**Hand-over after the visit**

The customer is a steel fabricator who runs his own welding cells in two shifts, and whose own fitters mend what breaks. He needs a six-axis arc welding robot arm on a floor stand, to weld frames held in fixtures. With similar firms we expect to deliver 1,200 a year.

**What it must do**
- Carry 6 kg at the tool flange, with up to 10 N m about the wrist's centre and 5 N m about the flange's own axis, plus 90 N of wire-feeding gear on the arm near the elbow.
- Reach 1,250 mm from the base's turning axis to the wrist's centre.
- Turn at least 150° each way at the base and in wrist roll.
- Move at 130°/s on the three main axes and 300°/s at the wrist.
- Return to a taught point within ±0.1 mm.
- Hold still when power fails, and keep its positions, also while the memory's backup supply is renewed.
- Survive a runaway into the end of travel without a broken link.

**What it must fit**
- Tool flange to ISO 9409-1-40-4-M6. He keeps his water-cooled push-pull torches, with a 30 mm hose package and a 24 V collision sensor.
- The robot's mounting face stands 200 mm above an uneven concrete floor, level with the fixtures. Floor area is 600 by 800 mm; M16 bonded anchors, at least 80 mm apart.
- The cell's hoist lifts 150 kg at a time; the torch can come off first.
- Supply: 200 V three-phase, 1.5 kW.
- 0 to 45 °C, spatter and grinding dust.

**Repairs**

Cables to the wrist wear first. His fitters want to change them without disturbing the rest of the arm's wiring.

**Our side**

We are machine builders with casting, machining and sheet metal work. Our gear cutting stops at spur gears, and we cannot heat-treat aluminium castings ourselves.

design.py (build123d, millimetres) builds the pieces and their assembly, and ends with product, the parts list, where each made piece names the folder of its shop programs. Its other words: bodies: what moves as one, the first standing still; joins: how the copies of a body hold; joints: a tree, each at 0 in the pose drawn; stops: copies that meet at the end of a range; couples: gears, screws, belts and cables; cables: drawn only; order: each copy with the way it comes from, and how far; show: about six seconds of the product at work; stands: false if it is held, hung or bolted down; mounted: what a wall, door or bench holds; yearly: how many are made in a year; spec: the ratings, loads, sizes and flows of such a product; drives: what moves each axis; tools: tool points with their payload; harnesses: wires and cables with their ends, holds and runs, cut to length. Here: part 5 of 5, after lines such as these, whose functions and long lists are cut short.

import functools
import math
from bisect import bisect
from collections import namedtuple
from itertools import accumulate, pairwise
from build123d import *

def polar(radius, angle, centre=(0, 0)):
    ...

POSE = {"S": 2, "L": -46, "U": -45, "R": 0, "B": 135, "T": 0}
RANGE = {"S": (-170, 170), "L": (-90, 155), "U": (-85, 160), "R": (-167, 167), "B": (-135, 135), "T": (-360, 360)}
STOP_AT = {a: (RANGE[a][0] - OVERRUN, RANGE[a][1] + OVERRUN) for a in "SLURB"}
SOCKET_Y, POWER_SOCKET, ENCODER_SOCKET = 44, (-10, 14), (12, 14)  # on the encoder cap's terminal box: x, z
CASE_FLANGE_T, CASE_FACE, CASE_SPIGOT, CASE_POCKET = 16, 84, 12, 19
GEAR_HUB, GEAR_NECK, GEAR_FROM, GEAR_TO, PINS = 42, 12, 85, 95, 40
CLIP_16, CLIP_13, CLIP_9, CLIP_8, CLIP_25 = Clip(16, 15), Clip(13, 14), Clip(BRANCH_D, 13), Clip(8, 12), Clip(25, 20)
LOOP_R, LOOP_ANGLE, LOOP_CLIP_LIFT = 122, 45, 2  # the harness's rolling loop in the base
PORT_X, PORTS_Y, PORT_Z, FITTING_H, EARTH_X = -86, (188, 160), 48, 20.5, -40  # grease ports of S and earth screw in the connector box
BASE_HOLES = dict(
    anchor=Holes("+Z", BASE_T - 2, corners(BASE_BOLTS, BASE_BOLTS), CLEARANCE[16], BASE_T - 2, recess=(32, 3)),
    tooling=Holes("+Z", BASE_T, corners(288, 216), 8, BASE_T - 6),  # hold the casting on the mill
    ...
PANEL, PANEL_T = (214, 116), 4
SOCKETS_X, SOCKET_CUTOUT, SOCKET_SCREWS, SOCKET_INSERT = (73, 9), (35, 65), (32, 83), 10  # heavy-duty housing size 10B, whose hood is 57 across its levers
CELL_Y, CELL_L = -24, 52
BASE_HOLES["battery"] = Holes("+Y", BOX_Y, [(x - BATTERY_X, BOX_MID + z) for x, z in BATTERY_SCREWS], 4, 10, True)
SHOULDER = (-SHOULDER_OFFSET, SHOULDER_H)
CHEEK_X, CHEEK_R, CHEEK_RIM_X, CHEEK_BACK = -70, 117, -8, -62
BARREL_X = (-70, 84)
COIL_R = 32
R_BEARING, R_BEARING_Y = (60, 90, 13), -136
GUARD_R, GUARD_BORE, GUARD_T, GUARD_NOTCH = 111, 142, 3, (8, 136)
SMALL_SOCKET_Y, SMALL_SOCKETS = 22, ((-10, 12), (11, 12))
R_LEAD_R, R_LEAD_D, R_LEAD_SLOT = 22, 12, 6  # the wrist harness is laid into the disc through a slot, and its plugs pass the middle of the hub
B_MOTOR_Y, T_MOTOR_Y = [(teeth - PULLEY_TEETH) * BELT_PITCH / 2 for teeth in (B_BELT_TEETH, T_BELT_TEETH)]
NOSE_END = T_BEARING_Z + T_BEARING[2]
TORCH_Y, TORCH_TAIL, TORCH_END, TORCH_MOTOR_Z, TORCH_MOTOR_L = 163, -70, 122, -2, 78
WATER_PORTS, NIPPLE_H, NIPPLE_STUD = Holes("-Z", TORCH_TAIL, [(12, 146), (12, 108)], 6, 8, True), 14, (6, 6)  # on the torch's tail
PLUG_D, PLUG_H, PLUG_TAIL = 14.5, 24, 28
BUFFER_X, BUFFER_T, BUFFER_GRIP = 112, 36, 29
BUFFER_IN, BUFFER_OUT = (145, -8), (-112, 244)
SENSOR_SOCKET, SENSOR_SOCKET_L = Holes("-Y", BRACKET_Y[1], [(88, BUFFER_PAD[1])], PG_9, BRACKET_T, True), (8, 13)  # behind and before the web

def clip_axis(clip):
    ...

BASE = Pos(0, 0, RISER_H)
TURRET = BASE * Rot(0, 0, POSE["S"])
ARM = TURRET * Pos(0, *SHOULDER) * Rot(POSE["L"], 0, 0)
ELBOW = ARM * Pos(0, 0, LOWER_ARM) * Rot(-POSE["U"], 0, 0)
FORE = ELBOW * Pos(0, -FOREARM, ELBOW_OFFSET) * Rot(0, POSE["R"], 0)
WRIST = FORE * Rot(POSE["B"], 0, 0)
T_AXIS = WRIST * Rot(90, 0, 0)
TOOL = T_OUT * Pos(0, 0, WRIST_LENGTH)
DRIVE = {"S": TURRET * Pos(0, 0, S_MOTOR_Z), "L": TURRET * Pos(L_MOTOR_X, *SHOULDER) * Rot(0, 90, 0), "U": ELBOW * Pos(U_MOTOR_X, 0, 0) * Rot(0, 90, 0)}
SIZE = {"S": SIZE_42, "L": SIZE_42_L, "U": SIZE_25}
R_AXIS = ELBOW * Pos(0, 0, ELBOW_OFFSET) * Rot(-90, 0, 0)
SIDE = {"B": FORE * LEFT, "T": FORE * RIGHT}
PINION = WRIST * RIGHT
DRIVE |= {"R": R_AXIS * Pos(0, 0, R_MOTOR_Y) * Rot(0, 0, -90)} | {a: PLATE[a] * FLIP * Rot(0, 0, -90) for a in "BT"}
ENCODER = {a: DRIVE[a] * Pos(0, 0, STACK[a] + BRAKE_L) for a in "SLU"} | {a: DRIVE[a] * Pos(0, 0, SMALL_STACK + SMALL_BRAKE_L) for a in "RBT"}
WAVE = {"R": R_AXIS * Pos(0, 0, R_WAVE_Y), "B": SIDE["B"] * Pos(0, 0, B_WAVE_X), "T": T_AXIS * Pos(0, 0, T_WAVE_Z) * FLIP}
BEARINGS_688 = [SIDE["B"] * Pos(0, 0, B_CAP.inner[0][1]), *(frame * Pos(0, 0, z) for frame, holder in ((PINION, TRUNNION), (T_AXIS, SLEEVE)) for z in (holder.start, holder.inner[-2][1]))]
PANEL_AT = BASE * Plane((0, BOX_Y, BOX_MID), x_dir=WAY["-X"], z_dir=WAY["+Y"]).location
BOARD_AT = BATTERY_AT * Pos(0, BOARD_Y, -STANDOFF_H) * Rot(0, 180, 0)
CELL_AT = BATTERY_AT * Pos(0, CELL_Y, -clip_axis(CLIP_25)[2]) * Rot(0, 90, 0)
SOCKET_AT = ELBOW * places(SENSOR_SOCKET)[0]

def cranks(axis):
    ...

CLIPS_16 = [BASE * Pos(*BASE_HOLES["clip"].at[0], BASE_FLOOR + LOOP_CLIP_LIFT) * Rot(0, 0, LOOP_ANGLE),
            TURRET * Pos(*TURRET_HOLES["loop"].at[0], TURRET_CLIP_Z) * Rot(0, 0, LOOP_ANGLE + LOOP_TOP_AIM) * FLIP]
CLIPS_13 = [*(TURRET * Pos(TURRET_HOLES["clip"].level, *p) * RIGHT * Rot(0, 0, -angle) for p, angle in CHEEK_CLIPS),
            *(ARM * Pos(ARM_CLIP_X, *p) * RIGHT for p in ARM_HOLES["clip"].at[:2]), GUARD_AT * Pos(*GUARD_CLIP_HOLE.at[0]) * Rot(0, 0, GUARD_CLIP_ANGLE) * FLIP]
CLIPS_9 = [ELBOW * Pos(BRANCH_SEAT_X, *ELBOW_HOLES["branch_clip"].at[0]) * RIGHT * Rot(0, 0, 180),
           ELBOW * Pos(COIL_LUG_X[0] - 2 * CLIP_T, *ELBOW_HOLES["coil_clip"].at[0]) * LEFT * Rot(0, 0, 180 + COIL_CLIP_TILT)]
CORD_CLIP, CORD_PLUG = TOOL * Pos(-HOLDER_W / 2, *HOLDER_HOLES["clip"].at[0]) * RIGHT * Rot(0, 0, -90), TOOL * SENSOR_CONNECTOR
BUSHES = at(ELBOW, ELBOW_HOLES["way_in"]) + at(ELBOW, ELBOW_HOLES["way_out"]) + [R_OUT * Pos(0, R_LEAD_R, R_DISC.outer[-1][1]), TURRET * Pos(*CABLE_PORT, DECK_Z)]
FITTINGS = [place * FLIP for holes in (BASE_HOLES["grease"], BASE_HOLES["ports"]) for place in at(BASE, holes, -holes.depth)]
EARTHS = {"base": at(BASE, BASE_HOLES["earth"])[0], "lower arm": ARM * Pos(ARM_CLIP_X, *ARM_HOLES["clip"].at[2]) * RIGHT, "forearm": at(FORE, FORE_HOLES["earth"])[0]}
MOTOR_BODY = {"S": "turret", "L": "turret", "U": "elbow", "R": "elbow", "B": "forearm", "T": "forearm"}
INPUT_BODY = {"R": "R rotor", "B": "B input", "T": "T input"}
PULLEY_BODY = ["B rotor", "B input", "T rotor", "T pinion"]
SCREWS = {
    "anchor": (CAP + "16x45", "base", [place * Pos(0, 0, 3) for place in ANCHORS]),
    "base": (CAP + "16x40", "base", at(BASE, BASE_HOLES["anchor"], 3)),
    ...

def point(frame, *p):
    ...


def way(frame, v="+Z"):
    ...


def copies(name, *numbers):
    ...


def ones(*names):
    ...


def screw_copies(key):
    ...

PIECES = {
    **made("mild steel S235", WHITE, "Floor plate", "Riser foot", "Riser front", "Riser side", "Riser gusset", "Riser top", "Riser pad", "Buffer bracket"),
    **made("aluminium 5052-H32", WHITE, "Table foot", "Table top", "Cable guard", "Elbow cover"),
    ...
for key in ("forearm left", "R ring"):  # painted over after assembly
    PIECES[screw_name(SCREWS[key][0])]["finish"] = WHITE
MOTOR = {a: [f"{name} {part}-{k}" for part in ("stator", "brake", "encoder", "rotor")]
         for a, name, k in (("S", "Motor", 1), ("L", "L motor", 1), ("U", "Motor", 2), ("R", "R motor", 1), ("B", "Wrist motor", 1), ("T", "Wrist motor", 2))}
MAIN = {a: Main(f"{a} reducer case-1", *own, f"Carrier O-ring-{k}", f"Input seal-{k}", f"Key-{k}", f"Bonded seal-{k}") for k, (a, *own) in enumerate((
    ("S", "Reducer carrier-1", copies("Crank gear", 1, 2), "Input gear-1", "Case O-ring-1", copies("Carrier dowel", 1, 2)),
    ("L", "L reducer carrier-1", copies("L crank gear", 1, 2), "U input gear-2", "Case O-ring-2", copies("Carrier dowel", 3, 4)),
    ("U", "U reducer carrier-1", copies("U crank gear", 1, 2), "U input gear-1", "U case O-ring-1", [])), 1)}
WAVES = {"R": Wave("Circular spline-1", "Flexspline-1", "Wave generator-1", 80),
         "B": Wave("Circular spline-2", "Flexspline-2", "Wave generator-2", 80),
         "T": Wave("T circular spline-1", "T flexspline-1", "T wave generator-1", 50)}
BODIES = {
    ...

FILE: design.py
    "turret": [*ones("Turret", "S motor base", "Bumper", "Rubber cap", "Deck bush"), *copies("Eye bolt", 1, 2, 3), *copies("Grease plug", 8, 9), "Stop pin-2", "Stop pad-2", "Loop plate-2", "Cable clip 16-2", *copies("Cable clip 13", 1, 2, 3),
               *(c for a in "SL" for c in (*MOTOR[a][:3], MAIN[a].carrier, *MAIN[a].dowels, MAIN[a].face_ring, MAIN[a].seal))],
    "lower arm": [*ones("Lower arm", "Arm cover"), *copies("Cable clip 13", 4, 5), *copies("Grease plug", 4, 5, 6, 7), *(c for a in "LU" for c in (MAIN[a].case, MAIN[a].case_ring))],
    "elbow": [*ones("Elbow housing", "Elbow cover", "Coil liner", "Cable guard", "U motor cover", "Table foot", "Table post", "Table top", "Buffer bracket", "Sensor socket", "Wire buffer", "Buffer strap", "R reducer housing", "R seal", "R motor adapter",
                    "R bearing ring", "R bearing outer", "R front seal", "Tail bearing outer", "Circlip", "Inlet bush", "Outlet bush", "R stop pin"), "Rubber cap-2", "Grease plug-10", "Stop pin-3", "Stop pad-3", "Cable clip 13-6", "Nut M5-2", *MOTOR["U"][:3], *MOTOR["R"][:3],
              *copies("Cable clip 9", 1, 2), MAIN["U"].carrier, MAIN["U"].face_ring, MAIN["U"].seal, WAVES["R"].spline],
    "forearm": [*ones("Forearm", "R shaft", "R disc", "R hub", "R bearing inner", "Lead bush", "B belt", "T belt", "B housing", "B cap", "B bearing inner", "Side bearing outer", "Bearing shim", "Bearing retainer",
                      "Bearing 688 outer", "Tail bearing inner", "B seal", "B stop pad"), "Dowel-2", *copies("Forearm cover", 1, 2), *copies("Motor plate", 1, 2), *MOTOR["B"][:3], *MOTOR["T"][:3], WAVES["R"].cup, WAVES["B"].spline],
    "wrist": [*ones("Wrist body", "Trunnion", "T sleeve", "Wrist nose", "Nose ring", "B bearing outer", "Side bearing inner", "Bearing 685 outer", "T bearing outer", "Pinion seal", "T seal"),
              *copies("Bearing 688 outer", 2, 3, 4, 5), WAVES["B"].cup, WAVES["T"].spline],
    "flange": [*ones("Tool flange", "Flange disc", "T bearing inner", "Dowel", "Collision sensor", "Cord plug", "Cable clip 8", "Torch holder", "Torch drive", "Torch body", "Torch coupling", "Torch neck", "Torch nozzle"),
               *copies("Water nipple", 1, 2), *copies("Dowel", 3, 4, 5, 6), WAVES["T"].cup],
    **{f"{a} rotor": [MOTOR[a][3], MAIN[a].gear, MAIN[a].key, MAIN[a].washer] for a in "SLU"},
    **{f"{a} crank {k}": [crank] for a in "SLU" for k, crank in enumerate(MAIN[a].cranks, 1)},
    "R rotor": [MOTOR["R"][3], WAVES["R"].generator, "End washer-1"],
    "B rotor": [MOTOR["B"][3], "Pulley-1", "Pulley rim-1"],
    "B input": ["B shaft-1", "E-clip-1", "Pulley-2", "Pulley rim-2", WAVES["B"].generator, "Bearing 685 inner-1", "Bearing 688 inner-1"],
    "T rotor": [MOTOR["T"][3], "Pulley-3", "Pulley rim-3"],
    "T pinion": ["Pinion shaft-1", "Pulley-4", "Pulley rim-4", "Mitre gear-1", *copies("Bearing 688 inner", 2, 3)],
    "T input": ["T shaft-1", "Bearing spacer-1", "Mitre gear-2", WAVES["T"].generator, "End washer-2", *copies("Bearing 688 inner", 4, 5)],
}
for key, (_, carrier, _) in SCREWS.items():
    BODIES[carrier] += screw_copies(key)
for k, carrier in enumerate(PULLEY_BODY, 1):
    BODIES[carrier] += copies("Pulley spacer", k)

WALLS = ["Riser front-1", "Riser side-1", "Riser front-2", "Riser side-2"]
JOINS = [
    # MAG fillet welds; TIG on the aluminium table; hot air on the polypropylene
    *([wall, other, "weld"] for k, wall in enumerate(WALLS) for other in (WALLS[k - 1], "Riser top-1", f"Riser foot-{k + 1}", f"Riser foot-{(k + 1) % 4 + 1}")),
    *([f"Riser gusset-{k + 1}", other, "weld"] for k in range(16) for other in (WALLS[k // 4], f"Riser foot-{(k // 4 + (k % 4 < 2)) % 4 + 1}")),
    *([pad, "Riser top-1", "weld"] for pad in copies("Riser pad", 1, 2, 3, 4)),
    ["Table post-1", "Table foot-1", "weld"], ["Table top-1", "Table post-1", "weld"], ["Loop outer wall-1", "Loop plate-1", "weld"], ["Loop inner wall-1", "Loop plate-1", "weld"],
    ["Battery-1", "Battery clip-1", "clamp"], ["Buffer strap-1", "Wire buffer-1", "tie"], ["E-clip-1", "B shaft-1", "snap"], ["Circlip-1", "R reducer housing-1", "snap"],
    ["B stop pad-1", "Forearm-1", "glue"],
    # The sliding rings of B take the preload; medium-strength retaining compound then fills their play and keeps them from creeping.
    ["B bearing inner-1", "B housing-1", "glue"], ["Side bearing outer-1", "Forearm-1", "glue"],
    *([a, b, "press"] for a, b in (
        ("Input seal-1", "S motor base-1"), ("Input seal-2", "Turret-1"), ("Input seal-3", "Elbow housing-1"), ("R seal-1", "R reducer housing-1"), ("Dowel-1", "Tool flange-1"),
        ("R front seal-1", "R bearing ring-1"), ("B seal-1", "B cap-1"), ("Pinion seal-1", "Trunnion-1"), ("T seal-1", "Nose ring-1"), ("Rubber cap-1", "Turret-1"), ("Rubber cap-2", "Elbow housing-1"),
        ("Dowel-2", "R hub-1"), *((f"Dowel-{k}", "Torch drive-1" if k < 5 else "Collision sensor-1") for k in (3, 4, 5, 6)), ("Base dowel-1", "Riser pad-1"), ("Base dowel-2", "Riser pad-3"),
        ("Stop pin-1", "Base-1"), ("Stop pin-2", "Turret-1"), ("Stop pin-3", "Elbow housing-1"), ("R stop pin-1", "Elbow housing-1"), *((f"Stop pad-{k}", f"Stop pin-{k}") for k in (1, 2, 3)),
        ("Inlet bush-1", "Elbow housing-1"), ("Outlet bush-1", "Elbow housing-1"), ("Lead bush-1", "R disc-1"), ("Deck bush-1", "Turret-1"), ("Coil liner-1", "Elbow housing-1"),
        ("B bearing outer-1", "Wrist body-1"), ("Side bearing inner-1", "Trunnion-1"), ("Tail bearing outer-1", "R reducer housing-1"),
        ("Bearing 685 outer-1", "Wrist body-1"), ("Bearing 688 outer-1", "B cap-1"),
        *((f"Bearing 688 outer-{k}", "Trunnion-1" if k < 4 else "T sleeve-1") for k in (2, 3, 4, 5)),
        *((dowel, MAIN[a].carrier) for a in "SL" for dowel in MAIN[a].dowels))),
]


def hinge(name, on, moves, frame, along="+Z"):
    limits = {"range": [end - POSE[name] for end in RANGE[name]]} if name in RANGE else {}
    return {"name": name, "type": "hinge", "on": on, "moves": moves, "at": point(frame), "axis": way(frame, along)} | limits


JOINTS = [
    hinge("S", "base", "turret", DRIVE["S"] * Pos(0, 0, -64)),
    hinge("L", "turret", "lower arm", DRIVE["L"] * Pos(0, 0, -64)),
    hinge("U", "lower arm", "elbow", DRIVE["U"] * Pos(0, 0, -64), "-Z"),
    hinge("R", "elbow", "forearm", R_AXIS * Pos(0, 0, R_BEARING_Y)),
    hinge("B", "forearm", "wrist", SIDE["B"]),
    hinge("T", "wrist", "flange", T_AXIS * Pos(0, 0, NOSE_END)) | {"after": {"B": -POSE["B"]}},
    *(hinge(f"{a} rotor", MOTOR_BODY[a], f"{a} rotor", DRIVE[a], "-Z" if a in "BT" else "+Z") for a in "SLURBT"),
    *(hinge(f"{a} crank {k}", MOTOR_BODY[a], f"{a} crank {k}", frame * Pos(0, 0, -CASE_FACE)) for a in "SLU" for k, frame in enumerate(cranks(a), 1)),
    hinge("B input", "forearm", "B input", BEARINGS_688[0]),
    hinge("T pinion", "wrist", "T pinion", BEARINGS_688[2]),
    hinge("T input", "wrist", "T input", BEARINGS_688[4]),
]

STOPS = [{"joint": a, "at": angle - POSE[a], "between": [link, pad]} for a, link, pads in (
    ("S", "Turret-1", copies("Stop pad", 1, 1)), ("L", "Lower arm-1", ["Stop pad-2", "Bumper-1"]), ("U", "Lower arm-1", copies("Stop pad", 3, 3)),
    ("R", "Forearm-1", copies("R stop pin", 1, 1)), ("B", "Wrist nose-1", copies("B stop pad", 1, 1))) for angle, pad in zip(STOP_AT[a], pads)]
COUPLES = [
    *({"follows": f"{a} crank {k}", "drive": a, "ratio": -PINS if a == "S" else PINS, "between": [crank, MAIN[a].case], "unit": True} for a in "SLU" for k, crank in enumerate(MAIN[a].cranks, 1)),
    *({"follows": f"{a} rotor", "drive": f"{a} crank 1", "ratio": -SIZE[a].wheel / SIZE[a].pinion, "between": [MAIN[a].gear, MAIN[a].cranks[0]]} for a in "SLU"),
    *({"follows": INPUT_BODY[a], "drive": a, "ratio": -WAVES[a].ratio, "between": [WAVES[a].generator, WAVES[a].cup], "unit": True} for a in "RBT"),
    {"follows": "B rotor", "drive": "B input", "between": ["Pulley-1", "Pulley-2"], "belt": "B belt-1"},
    {"follows": "T pinion", "drive": "T input", "ratio": -1, "between": ["Mitre gear-1", "Mitre gear-2"]},
    # Bending B also turns this pinion against the forearm, and the controller turns the T motor along with it; the couple counts T alone
    {"follows": "T rotor", "drive": "T pinion", "between": ["Pulley-3", "Pulley-4"], "belt": "T belt-1"},
]


# ---------------------------------------------------------------- order of assembly
def put(names, frame=None, side="+Z", travel=60):
    names = [names] if isinstance(names, str) else list(names)
    return {"put": names} | ({"from": way(frame, side), "travel": travel} if frame else {})


def screw_in(key):
    size, _, spots = SCREWS[key]
    return put(screw_copies(key), spots[0], travel=int(size.split("x")[1]) + 10)


def screw_pair(key):
    return [screw_in(f"{key} {k}") for k in (1, 2)]


def group(name, *steps):
    return {"group": name, "steps": list(steps)}


def rings(name, k=1):
    return [f"{name} outer-{k}", f"{name} inner-{k}"]


def reducer_with_seals(a):
    main = MAIN[a]
    return group(f"{a} reducer", put([main.case, main.carrier, *main.cranks]), put([main.face_ring, *main.dowels], DRIVE[a], travel=15), put(main.case_ring, DRIVE[a], "-Z", 15))


def main_motor(a):
    main, frame = MAIN[a], DRIVE[a]
    return [group(f"{a} motor", put(MOTOR[a]), put(main.key, frame, "+X", 15), put(main.gear, frame, "-Z", 40), put(main.washer, frame, "-Z", 10), screw_in(f"{a} gear")),
            put(f"@{a} motor", frame, travel=105), screw_in(f"{a} motor")]


def wave_cup(a):
    return [put(WAVES[a].cup, WAVE[a]), screw_in(f"{a} cup"), put(WAVES[a].spline, WAVE[a])]


def wave_generator(a, washer):
    return [put(WAVES[a].generator, WAVE[a], "-Z", 20), *screw_pair(f"{a} generator"), put(washer, WAVE[a], "-Z", 10), screw_in(f"{a} end")]


def gear_cartridge(holder, shaft, first_bearing, gear, frame, body_name, *first, between=()):
    return [put(holder), *(put(names, frame, travel=20) for names in first), put(rings("Bearing 688", first_bearing), frame, "-Z", 15), *(put(name, frame, travel=15) for name in between),
            put(rings("Bearing 688", first_bearing + 1), frame, travel=15), put(shaft, frame), put(gear, frame, "-Z", 20), screw_in(f"{body_name} gear")]


def belt_drive(a, k):
    side, pulleys = SIDE[a], (2 * k - 1, 2 * k)
    return [group(f"{a} motor", put(MOTOR[a]), put(f"Motor plate-{k}", side, travel=25), screw_in(f"{a} motor")), put(f"@{a} motor", side, travel=100), screw_in(f"{a} plate"),
            *(step for n in pulleys for step in (put(f"Pulley spacer-{n}", side, travel=20), put(f"Pulley-{n}", side, travel=20), screw_in(f"{PULLEY_BODY[n - 1]} pulley"))),
            put(f"{a} belt-1", side, travel=20), put(copies("Pulley rim", *pulleys), side, travel=10), *(screw_in(f"{PULLEY_BODY[n - 1]} rim") for n in pulleys)]


ORDER = [
    put(copies("Floor plate", 1, 2, 3, 4)), put(copies("Levelling shim", 1, 2, 3, 4), BASE),
    group("riser", put("Riser top-1"), put(WALLS[::2], BASE, "-Z"), put(WALLS[1::2], BASE, "-Z", 130), put(copies("Riser foot", 1, 2, 3, 4), BASE, "-Z"),
          put(copies("Riser gusset", *range(1, 17)), BASE, travel=160), put(copies("Riser pad", 1, 2, 3, 4), BASE)),
    put("@riser", BASE), put(copies("Washer M16", 5, 6, 7, 8), BASE), screw_in("anchor"),
    group("base", put("Base-1"), put(copies("Hose fitting", 1, 2), BASE, "-Z", 190), put(copies("Hose fitting", 3, 4), BASE, "+X", 12),
          put(copies("Grease plug", 1, 2), BASE, "-X", 20), put("Grease plug-3", BASE, "-Y", 20)),
    put(copies("Base dowel", 1, 2), BASE), put("@base", BASE), put(copies("Washer M16", 1, 2, 3, 4), BASE), screw_in("base"),
    group("loop tray", put("Loop plate-1"), put(ones("Loop inner wall", "Loop outer wall"), BASE)), put("@loop tray", BASE, travel=200), screw_in("loop floor"),
    put("Cable clip 16-1", BASE, travel=200), screw_in("base clip"), screw_in("base earth"), put("Stop pin-1", BASE), put("Stop pad-1", BASE),
    reducer_with_seals("S"), put("@S reducer", BASE), screw_in("S case"),
    group("S motor base", put("S motor base-1"), screw_in("S blank"), put("Grease plug-8", TURRET, travel=15)),
    group("turret", put("Turret-1"), put("@S motor base", TURRET, "-Z", 150), screw_in("S motor base"), put("Input seal-1", TURRET, "-Z", 130), put("Input seal-2", TURRET, "-X"),
          put("Loop plate-2", TURRET, "-Z"), screw_in("loop roof"), put("Cable clip 16-2", TURRET, "-Z"), screw_in("turret clip"), put(copies("Cable clip 13", 1, 2, 3), TURRET, "-X"), screw_in("cheek clips"),
          put("Stop pin-2", TURRET, "-X"), put("Stop pad-2", TURRET, "-X"), put("Bumper-1", TURRET, "-Y"), screw_in("bumper"), put(copies("Eye bolt", 1, 2, 3), TURRET), put("Deck bush-1", TURRET),
          put("Grease plug-9", TURRET), put("Rubber cap-1", TURRET, "-Y", 20)),
    put("@turret", BASE, travel=130), screw_in("S carrier"), *main_motor("S"),
    reducer_with_seals("L"), put("@L reducer", TURRET, "-X"), screw_in("L carrier"),
    put("Lower arm-1", ARM, "-X"), screw_in("L case"), *main_motor("L"),
    put(copies("Cable clip 13", 4, 5), ARM, "-X", 90), screw_in("arm clips"), screw_in("lower arm earth"), put(copies("Grease plug", 4, 5, 6, 7), ARM, "-X"),
    reducer_with_seals("U"), put("@U reducer", ARM, "+X"), screw_in("U case"),
    group("elbow", put("Elbow housing-1"), put("Input seal-3", ELBOW, "-X"), put("Inlet bush-1", ELBOW, "-X"), put("Outlet bush-1", ELBOW, "+X"), put("Cable guard-1", ELBOW, "-X"), screw_in("guard"),
          put("Cable clip 13-6", ELBOW, "-X"), screw_in("guard clip"), put("Nut M5-2", ELBOW, "+X", 15), screw_in("elbow ports"),
          {"put": ["Cable clip 9-1"], "path": [way(ELBOW, (-20, 0, 0)), way(ELBOW, (-20, 0, 20)), way(ELBOW, (-80, 0, 0))]}, screw_in("branch clip"),
          put("Grease plug-10", ELBOW, "-Y"), put("Rubber cap-2", ELBOW, "-Y", 20), put("Stop pin-3", ELBOW, "-X"), put("Stop pad-3", ELBOW, "-X"), put("R stop pin-1", ELBOW, "-Y")),
    put("@elbow", ELBOW, "+X", 80), screw_in("U carrier"), *main_motor("U"), put("U motor cover-1", ELBOW, "+X"), screw_in("U cover"),
    group("R housing", put("R reducer housing-1"), put("R seal-1", R_AXIS, "-Z", 35), put(rings("Tail bearing"), R_AXIS, "-Z", 25), put("Circlip-1", R_AXIS, "-Z", 15)), put("@R housing", R_AXIS),
    put("Coil liner-1", R_AXIS, "-Z", 130),
    group("R shaft", put("R shaft-1"), put("R disc-1", R_AXIS, "-Z", 15), screw_in("R shaft"), put("Lead bush-1", R_AXIS, travel=15)), put("@R shaft", R_AXIS, "-Z", 290),
    put("Cable clip 9-2", ELBOW, "-X"), screw_in("coil clip"),
    group("R ring", put("R bearing ring-1"), put("R front seal-1", R_AXIS, "-Z", 15)), group("R hub", put("R hub-1"), put("Dowel-2", R_AXIS, "-Z", 15)),
    put(rings("R bearing"), R_AXIS, "-Z"), put("@R ring", R_AXIS, "-Z"), screw_in("R ring"), put("@R hub", R_AXIS, "-Z"), screw_in("R hub"),
    *wave_cup("R"), screw_in("R spline"), put("R motor adapter-1", R_AXIS), screw_in("R adapter"), *screw_pair("R port"),
    group("R motor", put(MOTOR["R"]), *wave_generator("R", "End washer-1")), put("@R motor", R_AXIS), screw_in("R motor"),
    put("Forearm-1", FORE, "-Y"),
    *({"put": screw_copies(f"forearm {name}"), "path": [way(FORE, (0, -24, 0)), way(FORE, (x, 0, 0))]} for name, x in (("left", 40), ("right", -40))),
    group("T input", *gear_cartridge("T sleeve-1", "T shaft-1", 4, "Mitre gear-2", T_AXIS, "T input", between=["Bearing spacer-1"]), *wave_generator("T", "End washer-2")),
    group("flange", put("Tool flange-1"), put("Dowel-1", T_AXIS, travel=15), put(rings("T bearing"), T_AXIS, "-Z", 20), put("Flange disc-1", T_AXIS, "-Z", 20), screw_in("flange disc")),
    group("nose", put("Wrist nose-1"), put("@flange", T_AXIS), *wave_cup("T"), screw_in("T spline")), group("nose ring", put("Nose ring-1"), put("T seal-1", T_AXIS, travel=15)),
    group("wrist", put("Wrist body-1"), put(rings("Bearing 685"), WRIST, "+X"), put(rings("B bearing"), WRIST, "+X"), put("@T input", T_AXIS), screw_in("sleeve"),
          put("@nose", T_AXIS), put("@nose ring", T_AXIS), screw_in("nose"), *screw_pair("B port"), *screw_pair("T port"), *screw_pair("gear port")),
    put("B stop pad-1", FORE, "-Y"), put("@wrist", FORE, "-Z", 110), put("B housing-1", FORE, "+X"), screw_in("B housing"),
    group("trunnion", *gear_cartridge("Trunnion-1", "Pinion shaft-1", 2, "Mitre gear-1", PINION, "T pinion", "Pinion seal-1", rings("Side bearing"))), put("@trunnion", PINION), screw_in("trunnion"),
    put("Bearing shim-1", PINION), put("Bearing retainer-1", PINION), screw_in("retainer"), *wave_cup("B"),
    group("B input", put("B shaft-1"), put(WAVES["B"].generator, FORE, "-X", 40), put("E-clip-1", SIDE["B"], "-X", 15), *screw_pair("B generator")), put("@B input", FORE, "+X"),
    group("B cap", put("B cap-1"), put(rings("Bearing 688"), FORE, "-X", 15), put("B seal-1", FORE, "+X", 10)), put("@B cap", FORE, "+X"), screw_in("B spline"),
    *belt_drive("T", 2), *belt_drive("B", 1), screw_in("forearm earth"),
    group("panel", put("Connector plate-1"), put(copies("Base socket", 1, 2), PANEL_AT), screw_in("sockets")), put("@panel", PANEL_AT), screw_in("panel"),
    group("battery", put("Battery plate-1"), put(copies("Standoff", 1, 2), BOARD_AT, travel=15), screw_in("standoffs"), put("Battery board-1", BOARD_AT, travel=15), screw_in("board"),
          put("Battery clip-1", BOARD_AT), put("Battery-1", CELL_AT, travel=70), screw_in("cell clip"), put("Nut M5-1", PANEL_AT, travel=15)),
    put("@battery", PANEL_AT), screw_in("battery plate"),
    put("Arm cover-1", ARM, "-X"), screw_in("arm cover"), put("Elbow cover-1", ELBOW, "-X"), screw_in("elbow cover"),
    put("Forearm cover-1", SIDE["B"]), screw_in("B cover"), put("Forearm cover-2", SIDE["T"]), screw_in("T cover"),
    group("table", put("Table foot-1"), put("Table post-1", ELBOW), put("Table top-1", ELBOW)), put("@table", ELBOW), screw_in("table"),
    put("Buffer bracket-1", ELBOW, "+X"), screw_in("bracket"), put("Sensor socket-1", SOCKET_AT, travel=15), put("Wire buffer-1", ELBOW, "+X"), screw_in("buffer"), put("Buffer strap-1", ELBOW, "-Y"),
    put("Collision sensor-1", TOOL, travel=15), screw_in("sensor"), put(copies("Dowel", 5, 6), TOOL, travel=15),
    group("torch", put(ones("Torch drive", "Torch body", "Torch coupling", "Torch neck", "Torch nozzle") + copies("Water nipple", 1, 2)),
          put(copies("Dowel", 3, 4), TOOL, "-Y", 15), put("Torch holder-1", TOOL, "-Y"), screw_in("torch")),
    put("@torch", TOOL), screw_in("holder"), put("Cord plug-1", CORD_PLUG, travel=15), put("Cable clip 8-1", CORD_CLIP, travel=15), screw_in("cord clip"),
]

# ---------------------------------------------------------------- wiring
MOTOR_WIRE = {"S": ("AWG20", 4), "L": ("AWG18", 7), "U": ("AWG20", 4), "R": ("AWG24", 0.9), "B": ("AWG24", 0.9), "T": ("AWG24", 0.9)}
EARTH_WIRE = "AWG18 PTFE green-yellow"
LEAD_X = CHEEK_X + 1 - clip_axis(CLIP_13)[2]
WRAP_X = BARREL_X[0] - GUARD_T - clip_axis(CLIP_13)[2]


def power_wires(a, source, first, sink, pin=1):
    size, amps = MOTOR_WIRE[a]
    cores = [("U", f"{size} PTFE red", amps), ("V", f"{size} PTFE white", amps), ("W", f"{size} PTFE blue", amps), ("PE", f"{size} PTFE green-yellow", 0),
             ("BRAKE+", "AWG24 PTFE brown", 0.4), ("BRAKE-", "AWG24 PTFE black", 0.4)]
    return [[f"{a}_{net}", f"{source}.{first + k}", f"{sink}.{pin + k}", wire, load] for k, (net, wire, load) in enumerate(cores)]


def backup_wires(a, source, first, sink, pin=6):
    return [[net, f"{source}.{first + k}", f"{sink}.{pin + k}", f"AWG26 PTFE {colour}", 0.001] for k, (net, colour) in enumerate(((f"BAT_{a}", "orange"), ("GND", "grey")))]


def encoder_cable(a, source, first, sink, pin=1):
    """Supply pair, data pair, and the screen's drain wire on a pin of its own; the cabinet and the encoder's case earth it."""
    cores = (("5V", "red", 0.15), ("0V", "black", 0.15), ("DATA+", "blue", 0.02), ("DATA-", "white", 0.02), ("SCREEN", "screen", 0))
    return {"kind": "2x2x0.14 twisted pairs screened robot cable", "d": 4, "from": source, "to": sink,
            "cores": [[f"{a}_{net}", str(first + k), str(pin + k), colour, amps] for k, (net, colour, amps) in enumerate(cores)]}


def motor_plugs(a, leaves=None):
    """Sealed angle plugs on the motors that stand in the open, plain housings on the two inside the forearm."""
    frame, kinds = ENCODER[a], ("M17 6", "M12 8") if leaves else ("Mini-Fit 2x3", "Micro-Fit 2x4")
    y, spots = (SOCKET_Y, (POWER_SOCKET, ENCODER_SOCKET)) if a in "SLU" else (SMALL_SOCKET_Y, SMALL_SOCKETS)
    return {f"{a} {use}": {"on": MOTOR[a][2], "by": kind, "at": point(frame, x, y, z), "out": way(frame, "+Y"), "keyed": f"marked {a}; the lead reaches no other motor"}
            | ({"exit": way(frame, leaves), "after": f"@{a} motor"} if leaves else {"row": way(frame), "after": f"{a} belt-1"})
            for use, kind, (x, z) in zip(("power", "encoder"), kinds, spots)}


def clipped(copy, frame, clip):
    return {"by": copy, "at": point(frame, *clip_axis(clip)), "along": way(frame, "+Y"), "after": copy}


def bushed(copy, frame):
    return {"by": copy, "at": point(frame, 0, 0, -2), "along": way(frame), "after": copy}


def breakout(frame, p, along):
    return {"at": point(frame, *p), "along": way(frame, tuple(Vector(along).normalized()))}


def sleeved(*via, colour="grey "):
    return {"via": list(via), "cover": colour + "sleeve"}


def branch(*via):
    return sleeved(*via, colour="")


def looped(frame, radius, *spots):
    """Points round the frame's axis, each as angle and height."""
    return [point(frame, *polar(radius, angle), z) for angle, z in spots]


def wrist_plug(use, side, other):
    """One half of a plug pair that lies on the sill of the elbow's hatch."""
    kind, y = {"power": ("Micro-Fit 2x8", 62), "encoder": ("Micro-Fit 2x7", 87)}[use]
    place = ELBOW * Pos(-45, y, 108) * Rot(-45, -15, 0)
    return {"on": "Elbow housing-1", "by": kind, "at": point(place), "out": way(place, side), "row": way(place, "+Y"), "mates": other, "after": "Cable clip 9-2"}


def earth_ring(link, out):
    place = EARTHS[link]
    return {f"{link} earth": {"on": f"{link.capitalize()}-1", "by": "ring M5", "at": point(place), "out": out, "row": way(place), "after": screw_copies(f"{link} earth")[0]}}


SINKS = {a: (f"{a} power", 1, f"{a} encoder", 1) for a in "SLUR"} | {"B": ("wrist power", 1, "wrist encoder", 1), "T": ("wrist power", 7, "wrist encoder", 8)}
HARNESSES = [
    # Main goes into the open base and grows with the arm: each clip and split grommet is closed round it before the next link hides it.
    # Turret and elbow hang beside their places meanwhile. It ends in the elbow, at the two plugs of the harness Wrist.
    {"name": "Main", "after": "Cable clip 16-1",
     "ends": {**{name: {"on": "Connector plate-1", "drawn": f"Base socket-{k}", "by": "heavy-duty 42", "at": point(PANEL_AT, x, 0, PANEL_T - SOCKET_INSERT), "out": way(PANEL_AT, "-Z"),
                        "row": way(PANEL_AT, "+Y"), "amps": 10, "keyed": "coding pins", "after": "@panel"} for k, (name, x) in enumerate(zip(("power", "signal"), SOCKETS_X), 1)},
              "backup": {"board": "Battery board-1", "ref": "J3", "after": "@battery"},
              **earth_ring("base", way(BASE)), **earth_ring("lower arm", way(ARM)),
              **motor_plugs("S", "-Z"), **motor_plugs("L", "+X"), **motor_plugs("U", "-X"), **motor_plugs("R", "-Z"),
              "sensor": {"on": "Buffer bracket-1", "drawn": "Sensor socket-1", "by": "M12 4", "at": point(SOCKET_AT, 0, 0, -SENSOR_SOCKET_L[0]), "out": way(SOCKET_AT, "-Z"), "after": "Sensor socket-1",
                         "fitted_in_place": True},
              **{f"wrist {use}": wrist_plug(use, "+Z", f"Wrist.{use}") for use in ("power", "encoder")}},
     "holds": {"box": breakout(BASE, (14, 156, 56), (0.85, -0.45, -0.25)), "elbow": clipped("Cable clip 9-1", CLIPS_9[0], CLIP_9),
               **{name: clipped(f"Cable clip 16-{k + 1}", CLIPS_16[k], CLIP_16) for k, name in enumerate(("base", "turret"))},
               **{name: clipped(f"Cable clip 13-{k + 1}", CLIPS_13[k], CLIP_13) for k, name in enumerate(("flank", "cheek", "shoulder", "arm", "arm top", "guard"))},
               "inlet": bushed("Inlet bush-1", BUSHES[0]), "outlet": bushed("Outlet bush-1", BUSHES[1]), "deck": bushed("Deck bush-1", BUSHES[3])},
     # The slack behind the sockets lets the connector plate come 75 off its box.
     "runs": [branch("power", 165, point(BASE, -70, 172, 104), "box"), ["signal", 118, point(BASE, -26, 186, 76), "box"], ["base earth", 105, "box"], sleeved("box", 115, "base"), ["lower arm earth", 75, "arm top"],
              ["backup", 200, point(BASE, 78, 172, 98), point(BASE, 42, 190, 66), "box"],  # the battery plate comes out with its board still plugged
              sleeved("base", 930, *looped(BASE, LOOP_R + 8, (5, 30), (-53, 30), (-106, 32), (-134, 95), (-106, 154), (-53, 156), (5, 156)), "turret"),
              sleeved("turret", 195, point(TURRET, 10, 114, 190), "deck"),
              branch("deck", 130, "S power"), branch("deck", 145, "S encoder"),
              *(branch("deck", 345, point(TURRET, 20, y, 340), point(TURRET, x, 10, 335), f"L {use}") for use, x, y in (("power", 72, 84), ("encoder", 64, 76))),
              sleeved("deck", 160, "flank"), sleeved("flank", 133, "cheek"), sleeved("cheek", 150, point(TURRET, LEAD_X, *polar(92, 240, SHOULDER)), "shoulder"),
              sleeved("shoulder", 490, point(TURRET, LEAD_X - 6, *polar(100, 130, SHOULDER)), point(ARM, -88, -10, 125), point(ARM, -145, 15, 215), "arm"),
              sleeved("arm", 106, "arm top"),
              sleeved("arm top", 400, point(ARM, -125, 10, 470), point(ELBOW, WRAP_X, *polar(95, 290)), "guard"), sleeved("guard", 115, "inlet"),
              sleeved("inlet", 100, "outlet"), *(branch("outlet", length, end) for length, end in ((100, "U power"), (120, "U encoder"), (195, "R power"), (215, "R encoder"), (150, "sensor"))),
              sleeved("inlet", 110, point(ELBOW, 0, 78, 68), "elbow"),
              *(branch("elbow", length, point(ELBOW, 0, y, 162), f"wrist {use}") for use, length, y in (("power", 148, 70), ("encoder", 150, 86)))],
     "wires": [wire for k, (a, (power, pin, encoder, first)) in enumerate(SINKS.items())
               for wire in power_wires(a, "power", 6 * k + 1, power, pin) + backup_wires(a, "backup", 2 * k + 1, encoder, first + 5)]
     + [["SHOCK+", "signal.37", "sensor.1", "AWG26 PTFE yellow", 0.01], ["SHOCK-", "signal.38", "sensor.2", "AWG26 PTFE violet", 0.01],
        ["PE", "power.PE", "base earth.1", "2.5 mm2 green-yellow"], *(["PE", a, b, EARTH_WIRE] for a, b in pairwise(("base earth.1", "lower arm earth.1", "wrist power.13")))],
     "cables": [encoder_cable(a, "signal", 6 * k + 1, *sink[2:]) for k, (a, sink) in enumerate(SINKS.items())]},
    # Wrist is looped round the R shaft on the bench and goes in with it. It is changed from the front, with forearm and R hub off, while Main stays.
    {"name": "Wrist", "after": "@R shaft",
     "ends": {**{use: wrist_plug(use, "-Z", f"Main.wrist {use}") for use in ("power", "encoder")}, **motor_plugs("B"), **motor_plugs("T"), **earth_ring("forearm", way(FORE, "-Y"))},
     "holds": {"coil": clipped("Cable clip 9-2", CLIPS_9[1], CLIP_9), "lead": bushed("Lead bush-1", BUSHES[2]), "fore": breakout(FORE, (0, 360, -R_LEAD_R), (0, -1, 0))},
     "runs": [branch("power", 53, "coil"), branch("encoder", 82, "coil"),
              sleeved("coil", 460, *looped(R_AXIS, COIL_R, (270, -6), (330, -14), (390, -20), (430, -35), (440, -52), (420, -72), (370, -88), (310, -92), (250, -92), (190, -92), (135, -92)), "lead"),
              sleeved("lead", 168, "fore"),
              branch("fore", 105, "B power"), branch("fore", 210, point(FORE, 20, B_MOTOR_Y, 34), "T power"),
              branch("fore", 110, "B encoder"), branch("fore", 200, point(FORE, 20, B_MOTOR_Y, -34), "T encoder"), ["fore", 105, point(FORE, 25, 325, 0), "forearm earth"]],
     "wires": [wire for a in "BT" for wire in power_wires(a, "power", SINKS[a][1], f"{a} power") + backup_wires(a, "encoder", SINKS[a][3] + 5, f"{a} encoder")]
     + [["PE", "power.13", "forearm earth.1", EARTH_WIRE]],
     "cables": [encoder_cable(a, "encoder", SINKS[a][3], f"{a} encoder") for a in "BT"]},
    {"name": "Pack", "after": "Battery-1",
     "ends": {"pack": {"on": "Battery-1", "by": "lead", "at": point(CELL_AT, 0, 0, CELL_L / 2), "out": way(CELL_AT), "row": way(CELL_AT, "+Y")}, "board": {"board": "Battery board-1", "ref": "J1"}},
     "runs": [["pack", 70, "board"]],
     "wires": [["PACK1", "pack.1", "board.1", "AWG26 red", 0.001], ["GND", "pack.2", "board.2", "AWG26 black", 0.001]]},
    *({"name": f"Grease {use}", "after": "Hose fitting-3",
       "ends": {end: {"on": f"Hose fitting-{n + 1}", "by": "fitting", "at": point(FITTINGS[n], 0, 0, FITTING_H), "out": way(FITTINGS[n])} for end, n in (("reducer", k), ("port", k + 2))},
       "runs": [["reducer", length, point(BASE, BASE_HOLES["hoses"].at[k][0], 78, PORT_Z), "port"]],
       "cables": [{"kind": "PU hose 6x4", "d": 6, "from": "reducer", "to": "port"}]} for k, (use, length) in enumerate((("inlet", 290), ("outlet", 250)))),
]

# The torch's hose package round the wire conduit, the feed conduit from the wire reel, and the collision sensor's cord that is tied along it.
# They come ready-made with the welding gear and are only drawn; fitted, they allow less than the bare arm's ranges
HOSE_X = BUFFER_X + BUFFER_T / 2
CONDUITS = [
    {"d": 30, "finish": "black rubber", "through": [
        ["elbow", point(ELBOW, HOSE_X, *BUFFER_OUT), way(ELBOW, (0, -1, -0.5))], ["elbow", point(ELBOW, 122, -310, 158), way(ELBOW, (-0.05, -1, -0.15))],
        ["forearm", point(FORE, 98, 70, 20), way(FORE, (-0.3, -1, 0))], ["forearm", point(FORE, 40, -108, -42), way(FORE, (-0.4, -0.6, -0.7))],
        ["flange", point(TOOL, 0, TORCH_Y - 4, TORCH_TAIL), way(TOOL, (0, 0.3, 1))]]},
    {"d": 32, "finish": "black rubber", "through": [
        ["elbow", point(ELBOW, HOSE_X, *BUFFER_IN), way(ELBOW, "-Z")], ["base", [196, 498, 580], [0.2, 0.15, -1]], ["base", [330, 600, 200], [0.6, 0.4, -0.7]], ["base", [560, 700, 17], [1, 0.2, 0]]]},
    {"d": 20, "finish": "black rubber", "through": [
        ["elbow", point(ELBOW, 112, -250, 172), way(ELBOW, (-0.1, 1, 0.4))], ["elbow", point(ELBOW, 98, -10, 276), way(ELBOW, "+Y")],
        ["elbow", point(ELBOW, 98, 186, 170), way(ELBOW, "-Z")], ["elbow", point(ELBOW, 118, 160, -90), way(ELBOW, (0.1, -0.1, -1))]]},
    {"d": CLIP_8.d, "finish": "white plastic", "through": [  # from the socket at the elbow to the plug on the sensor
        ["elbow", point(SOCKET_AT, 0, 0, SENSOR_SOCKET_L[1]), way(SOCKET_AT)], ["elbow", point(ELBOW, HOSE_X + 26, -84, 226), way(ELBOW, (0.1, -0.4, 1))],
        ["elbow", point(ELBOW, HOSE_X + 6, -122, 262), way(ELBOW, (-0.2, -1, -0.4))], ["elbow", point(ELBOW, 128, -310, 177), way(ELBOW, (-0.05, -1, -0.15))],
        ["forearm", point(FORE, 98, 70, 39), way(FORE, (-0.3, -1, 0))], ["forearm", point(FORE, 28, -116, -29), way(FORE, (-0.4, -0.6, -0.7))],
        ["flange", point(TOOL, -24, TORCH_Y, TORCH_TAIL - 6), way(TOOL, (-0.25, 0, 1))], ["flange", point(TOOL, -36, 122, -14), way(TOOL, (-0.1, -1, 0.3))],
        ["flange", point(CORD_CLIP, *clip_axis(CLIP_8)), way(TOOL, "-Y")], ["flange", point(CORD_PLUG, 0, PLUG_TAIL, PLUG_H - PLUG_D / 2), way(TOOL, "-Y")]]},
    {"d": 5, "finish": "#2f7f9c plastic", "through": [  # the torch's own cooling water link
        ["flange", point(TOOL, *WATER_PORTS.at[0], TORCH_TAIL - NIPPLE_H), way(TOOL, "-Z")], ["flange", point(TOOL, 16, 126, TORCH_TAIL - 36), way(TOOL, "-Y")],
        ["flange", point(TOOL, *WATER_PORTS.at[1], TORCH_TAIL - NIPPLE_H), way(TOOL)]]},
]

product = {
    "name": "Six-axis arc welding robot",
    "yearly": 1200,
    "pieces": PIECES,
    "bodies": BODIES,
    "joins": JOINS,
    "joints": JOINTS,
    "stops": STOPS,
    "couples": COUPLES,
    # rated: the motor's torque through the ratio, at 81% in the cycloidal reducers and 70 to 75% in the wrist; peak: three times that. Neither is above the reducer's own: the L motor gives 442,
    # and the stretched arm asks up to 424, which is too much until the lower arm is shorter
    "drives": [{"joint": a, "by": [MOTOR[a][0], MOTOR[a][3]], "rated": rated, "peak": peak, "speed": speed, "brake": True} | ({"with": "B"} if a == "T" else {})
               for a, rated, peak, speed in (("S", 185, 550, 150), ("L", 412, 1029, 160), ("U", 185, 550, 170), ("R", 19, 43, 340), ("B", 18, 43, 340), ("T", 11, 32, 520))],
    "tools": [{"on": "Tool flange-1", "at": point(TOOL), "payload_kg": 6}],
    "order": ORDER,
    "harnesses": HARNESSES,
    # Rails, from the controller's cabinet through the two base sockets and the harness Main:
    #   200 V three-phase from six servo amplifiers, rated (peak): S 4 (12) A, L 7 (21) A, U 4 (12) A, R, B and T 0.9 (2.7) A each; power socket, six pins an axis
    #   24 V, 2.4 A, from the brake board: one relay output for each of the six brakes, 0.4 A, in the motor's power lead
    #   5 V, 0.9 A, from the servo control board: six encoders, 0.15 A, each on its own serial input by a screened cable; signal socket
    #   3.6 V, under 1 mA, from the lithium pack through the battery board: keeps the encoders' turn counts
    # The cabinet holds the breaker and each rail's fuse. The power socket's leading earth contact goes to the earth screws of base, lower arm and forearm, under 0.08 ohm in all;
    # turret and elbow are earthed by their motors' flanges. The collision sensor insulates the torch from the arm.
    # B and T go on through the harness Wrist. The stop buttons on cabinet and pendant open the amplifiers' contactors, and the brakes fall in.
    # The collision sensor's 24 V contact reaches the cabinet's shock input by the white cord, the sensor socket and Main; the welding source feeds the torch's wire drive through the hose package.
    "cables": CONDUITS,
    "show": [
        {"move": {"S": -30, "L": 45, "U": 40, "R": 0, "B": -70, "T": 0}, "seconds": 1.3},
        {"move": {"S": -32, "L": 72, "U": 38, "R": 25, "B": -112, "T": -45}, "seconds": 0.9},
        {"move": {"S": -2, "L": 58, "U": 21, "R": 0, "B": -115, "T": 0}, "seconds": 1.1, "steady": True},
        {"move": {"S": 28, "L": 72, "U": 38, "R": -25, "B": -112, "T": 45}, "seconds": 1.1, "steady": True},
        {"move": {"S": 45, "L": 45, "U": 55, "R": -60, "B": -150, "T": 120}, "seconds": 1},
        {"move": {"S": 0, "L": 0, "U": 0, "R": 0, "B": 0, "T": 0}, "seconds": 1.3}],
    "stands": False,
    "mounted": copies("Floor plate", 1, 2, 3, 4),  # the eight anchors that the site sets through them, and the fence that guards the cell, are left out
    "spec": {"grams": 130000 + 65000 + 5000, "volts": 200, "watts": 1500, "mates": [["Tool flange-1", "PCD 40"]],
             "loads": [{"on": "Tool flange-1", "newtons": 60}, {"on": "Table top-1", "newtons": 90}]},
}
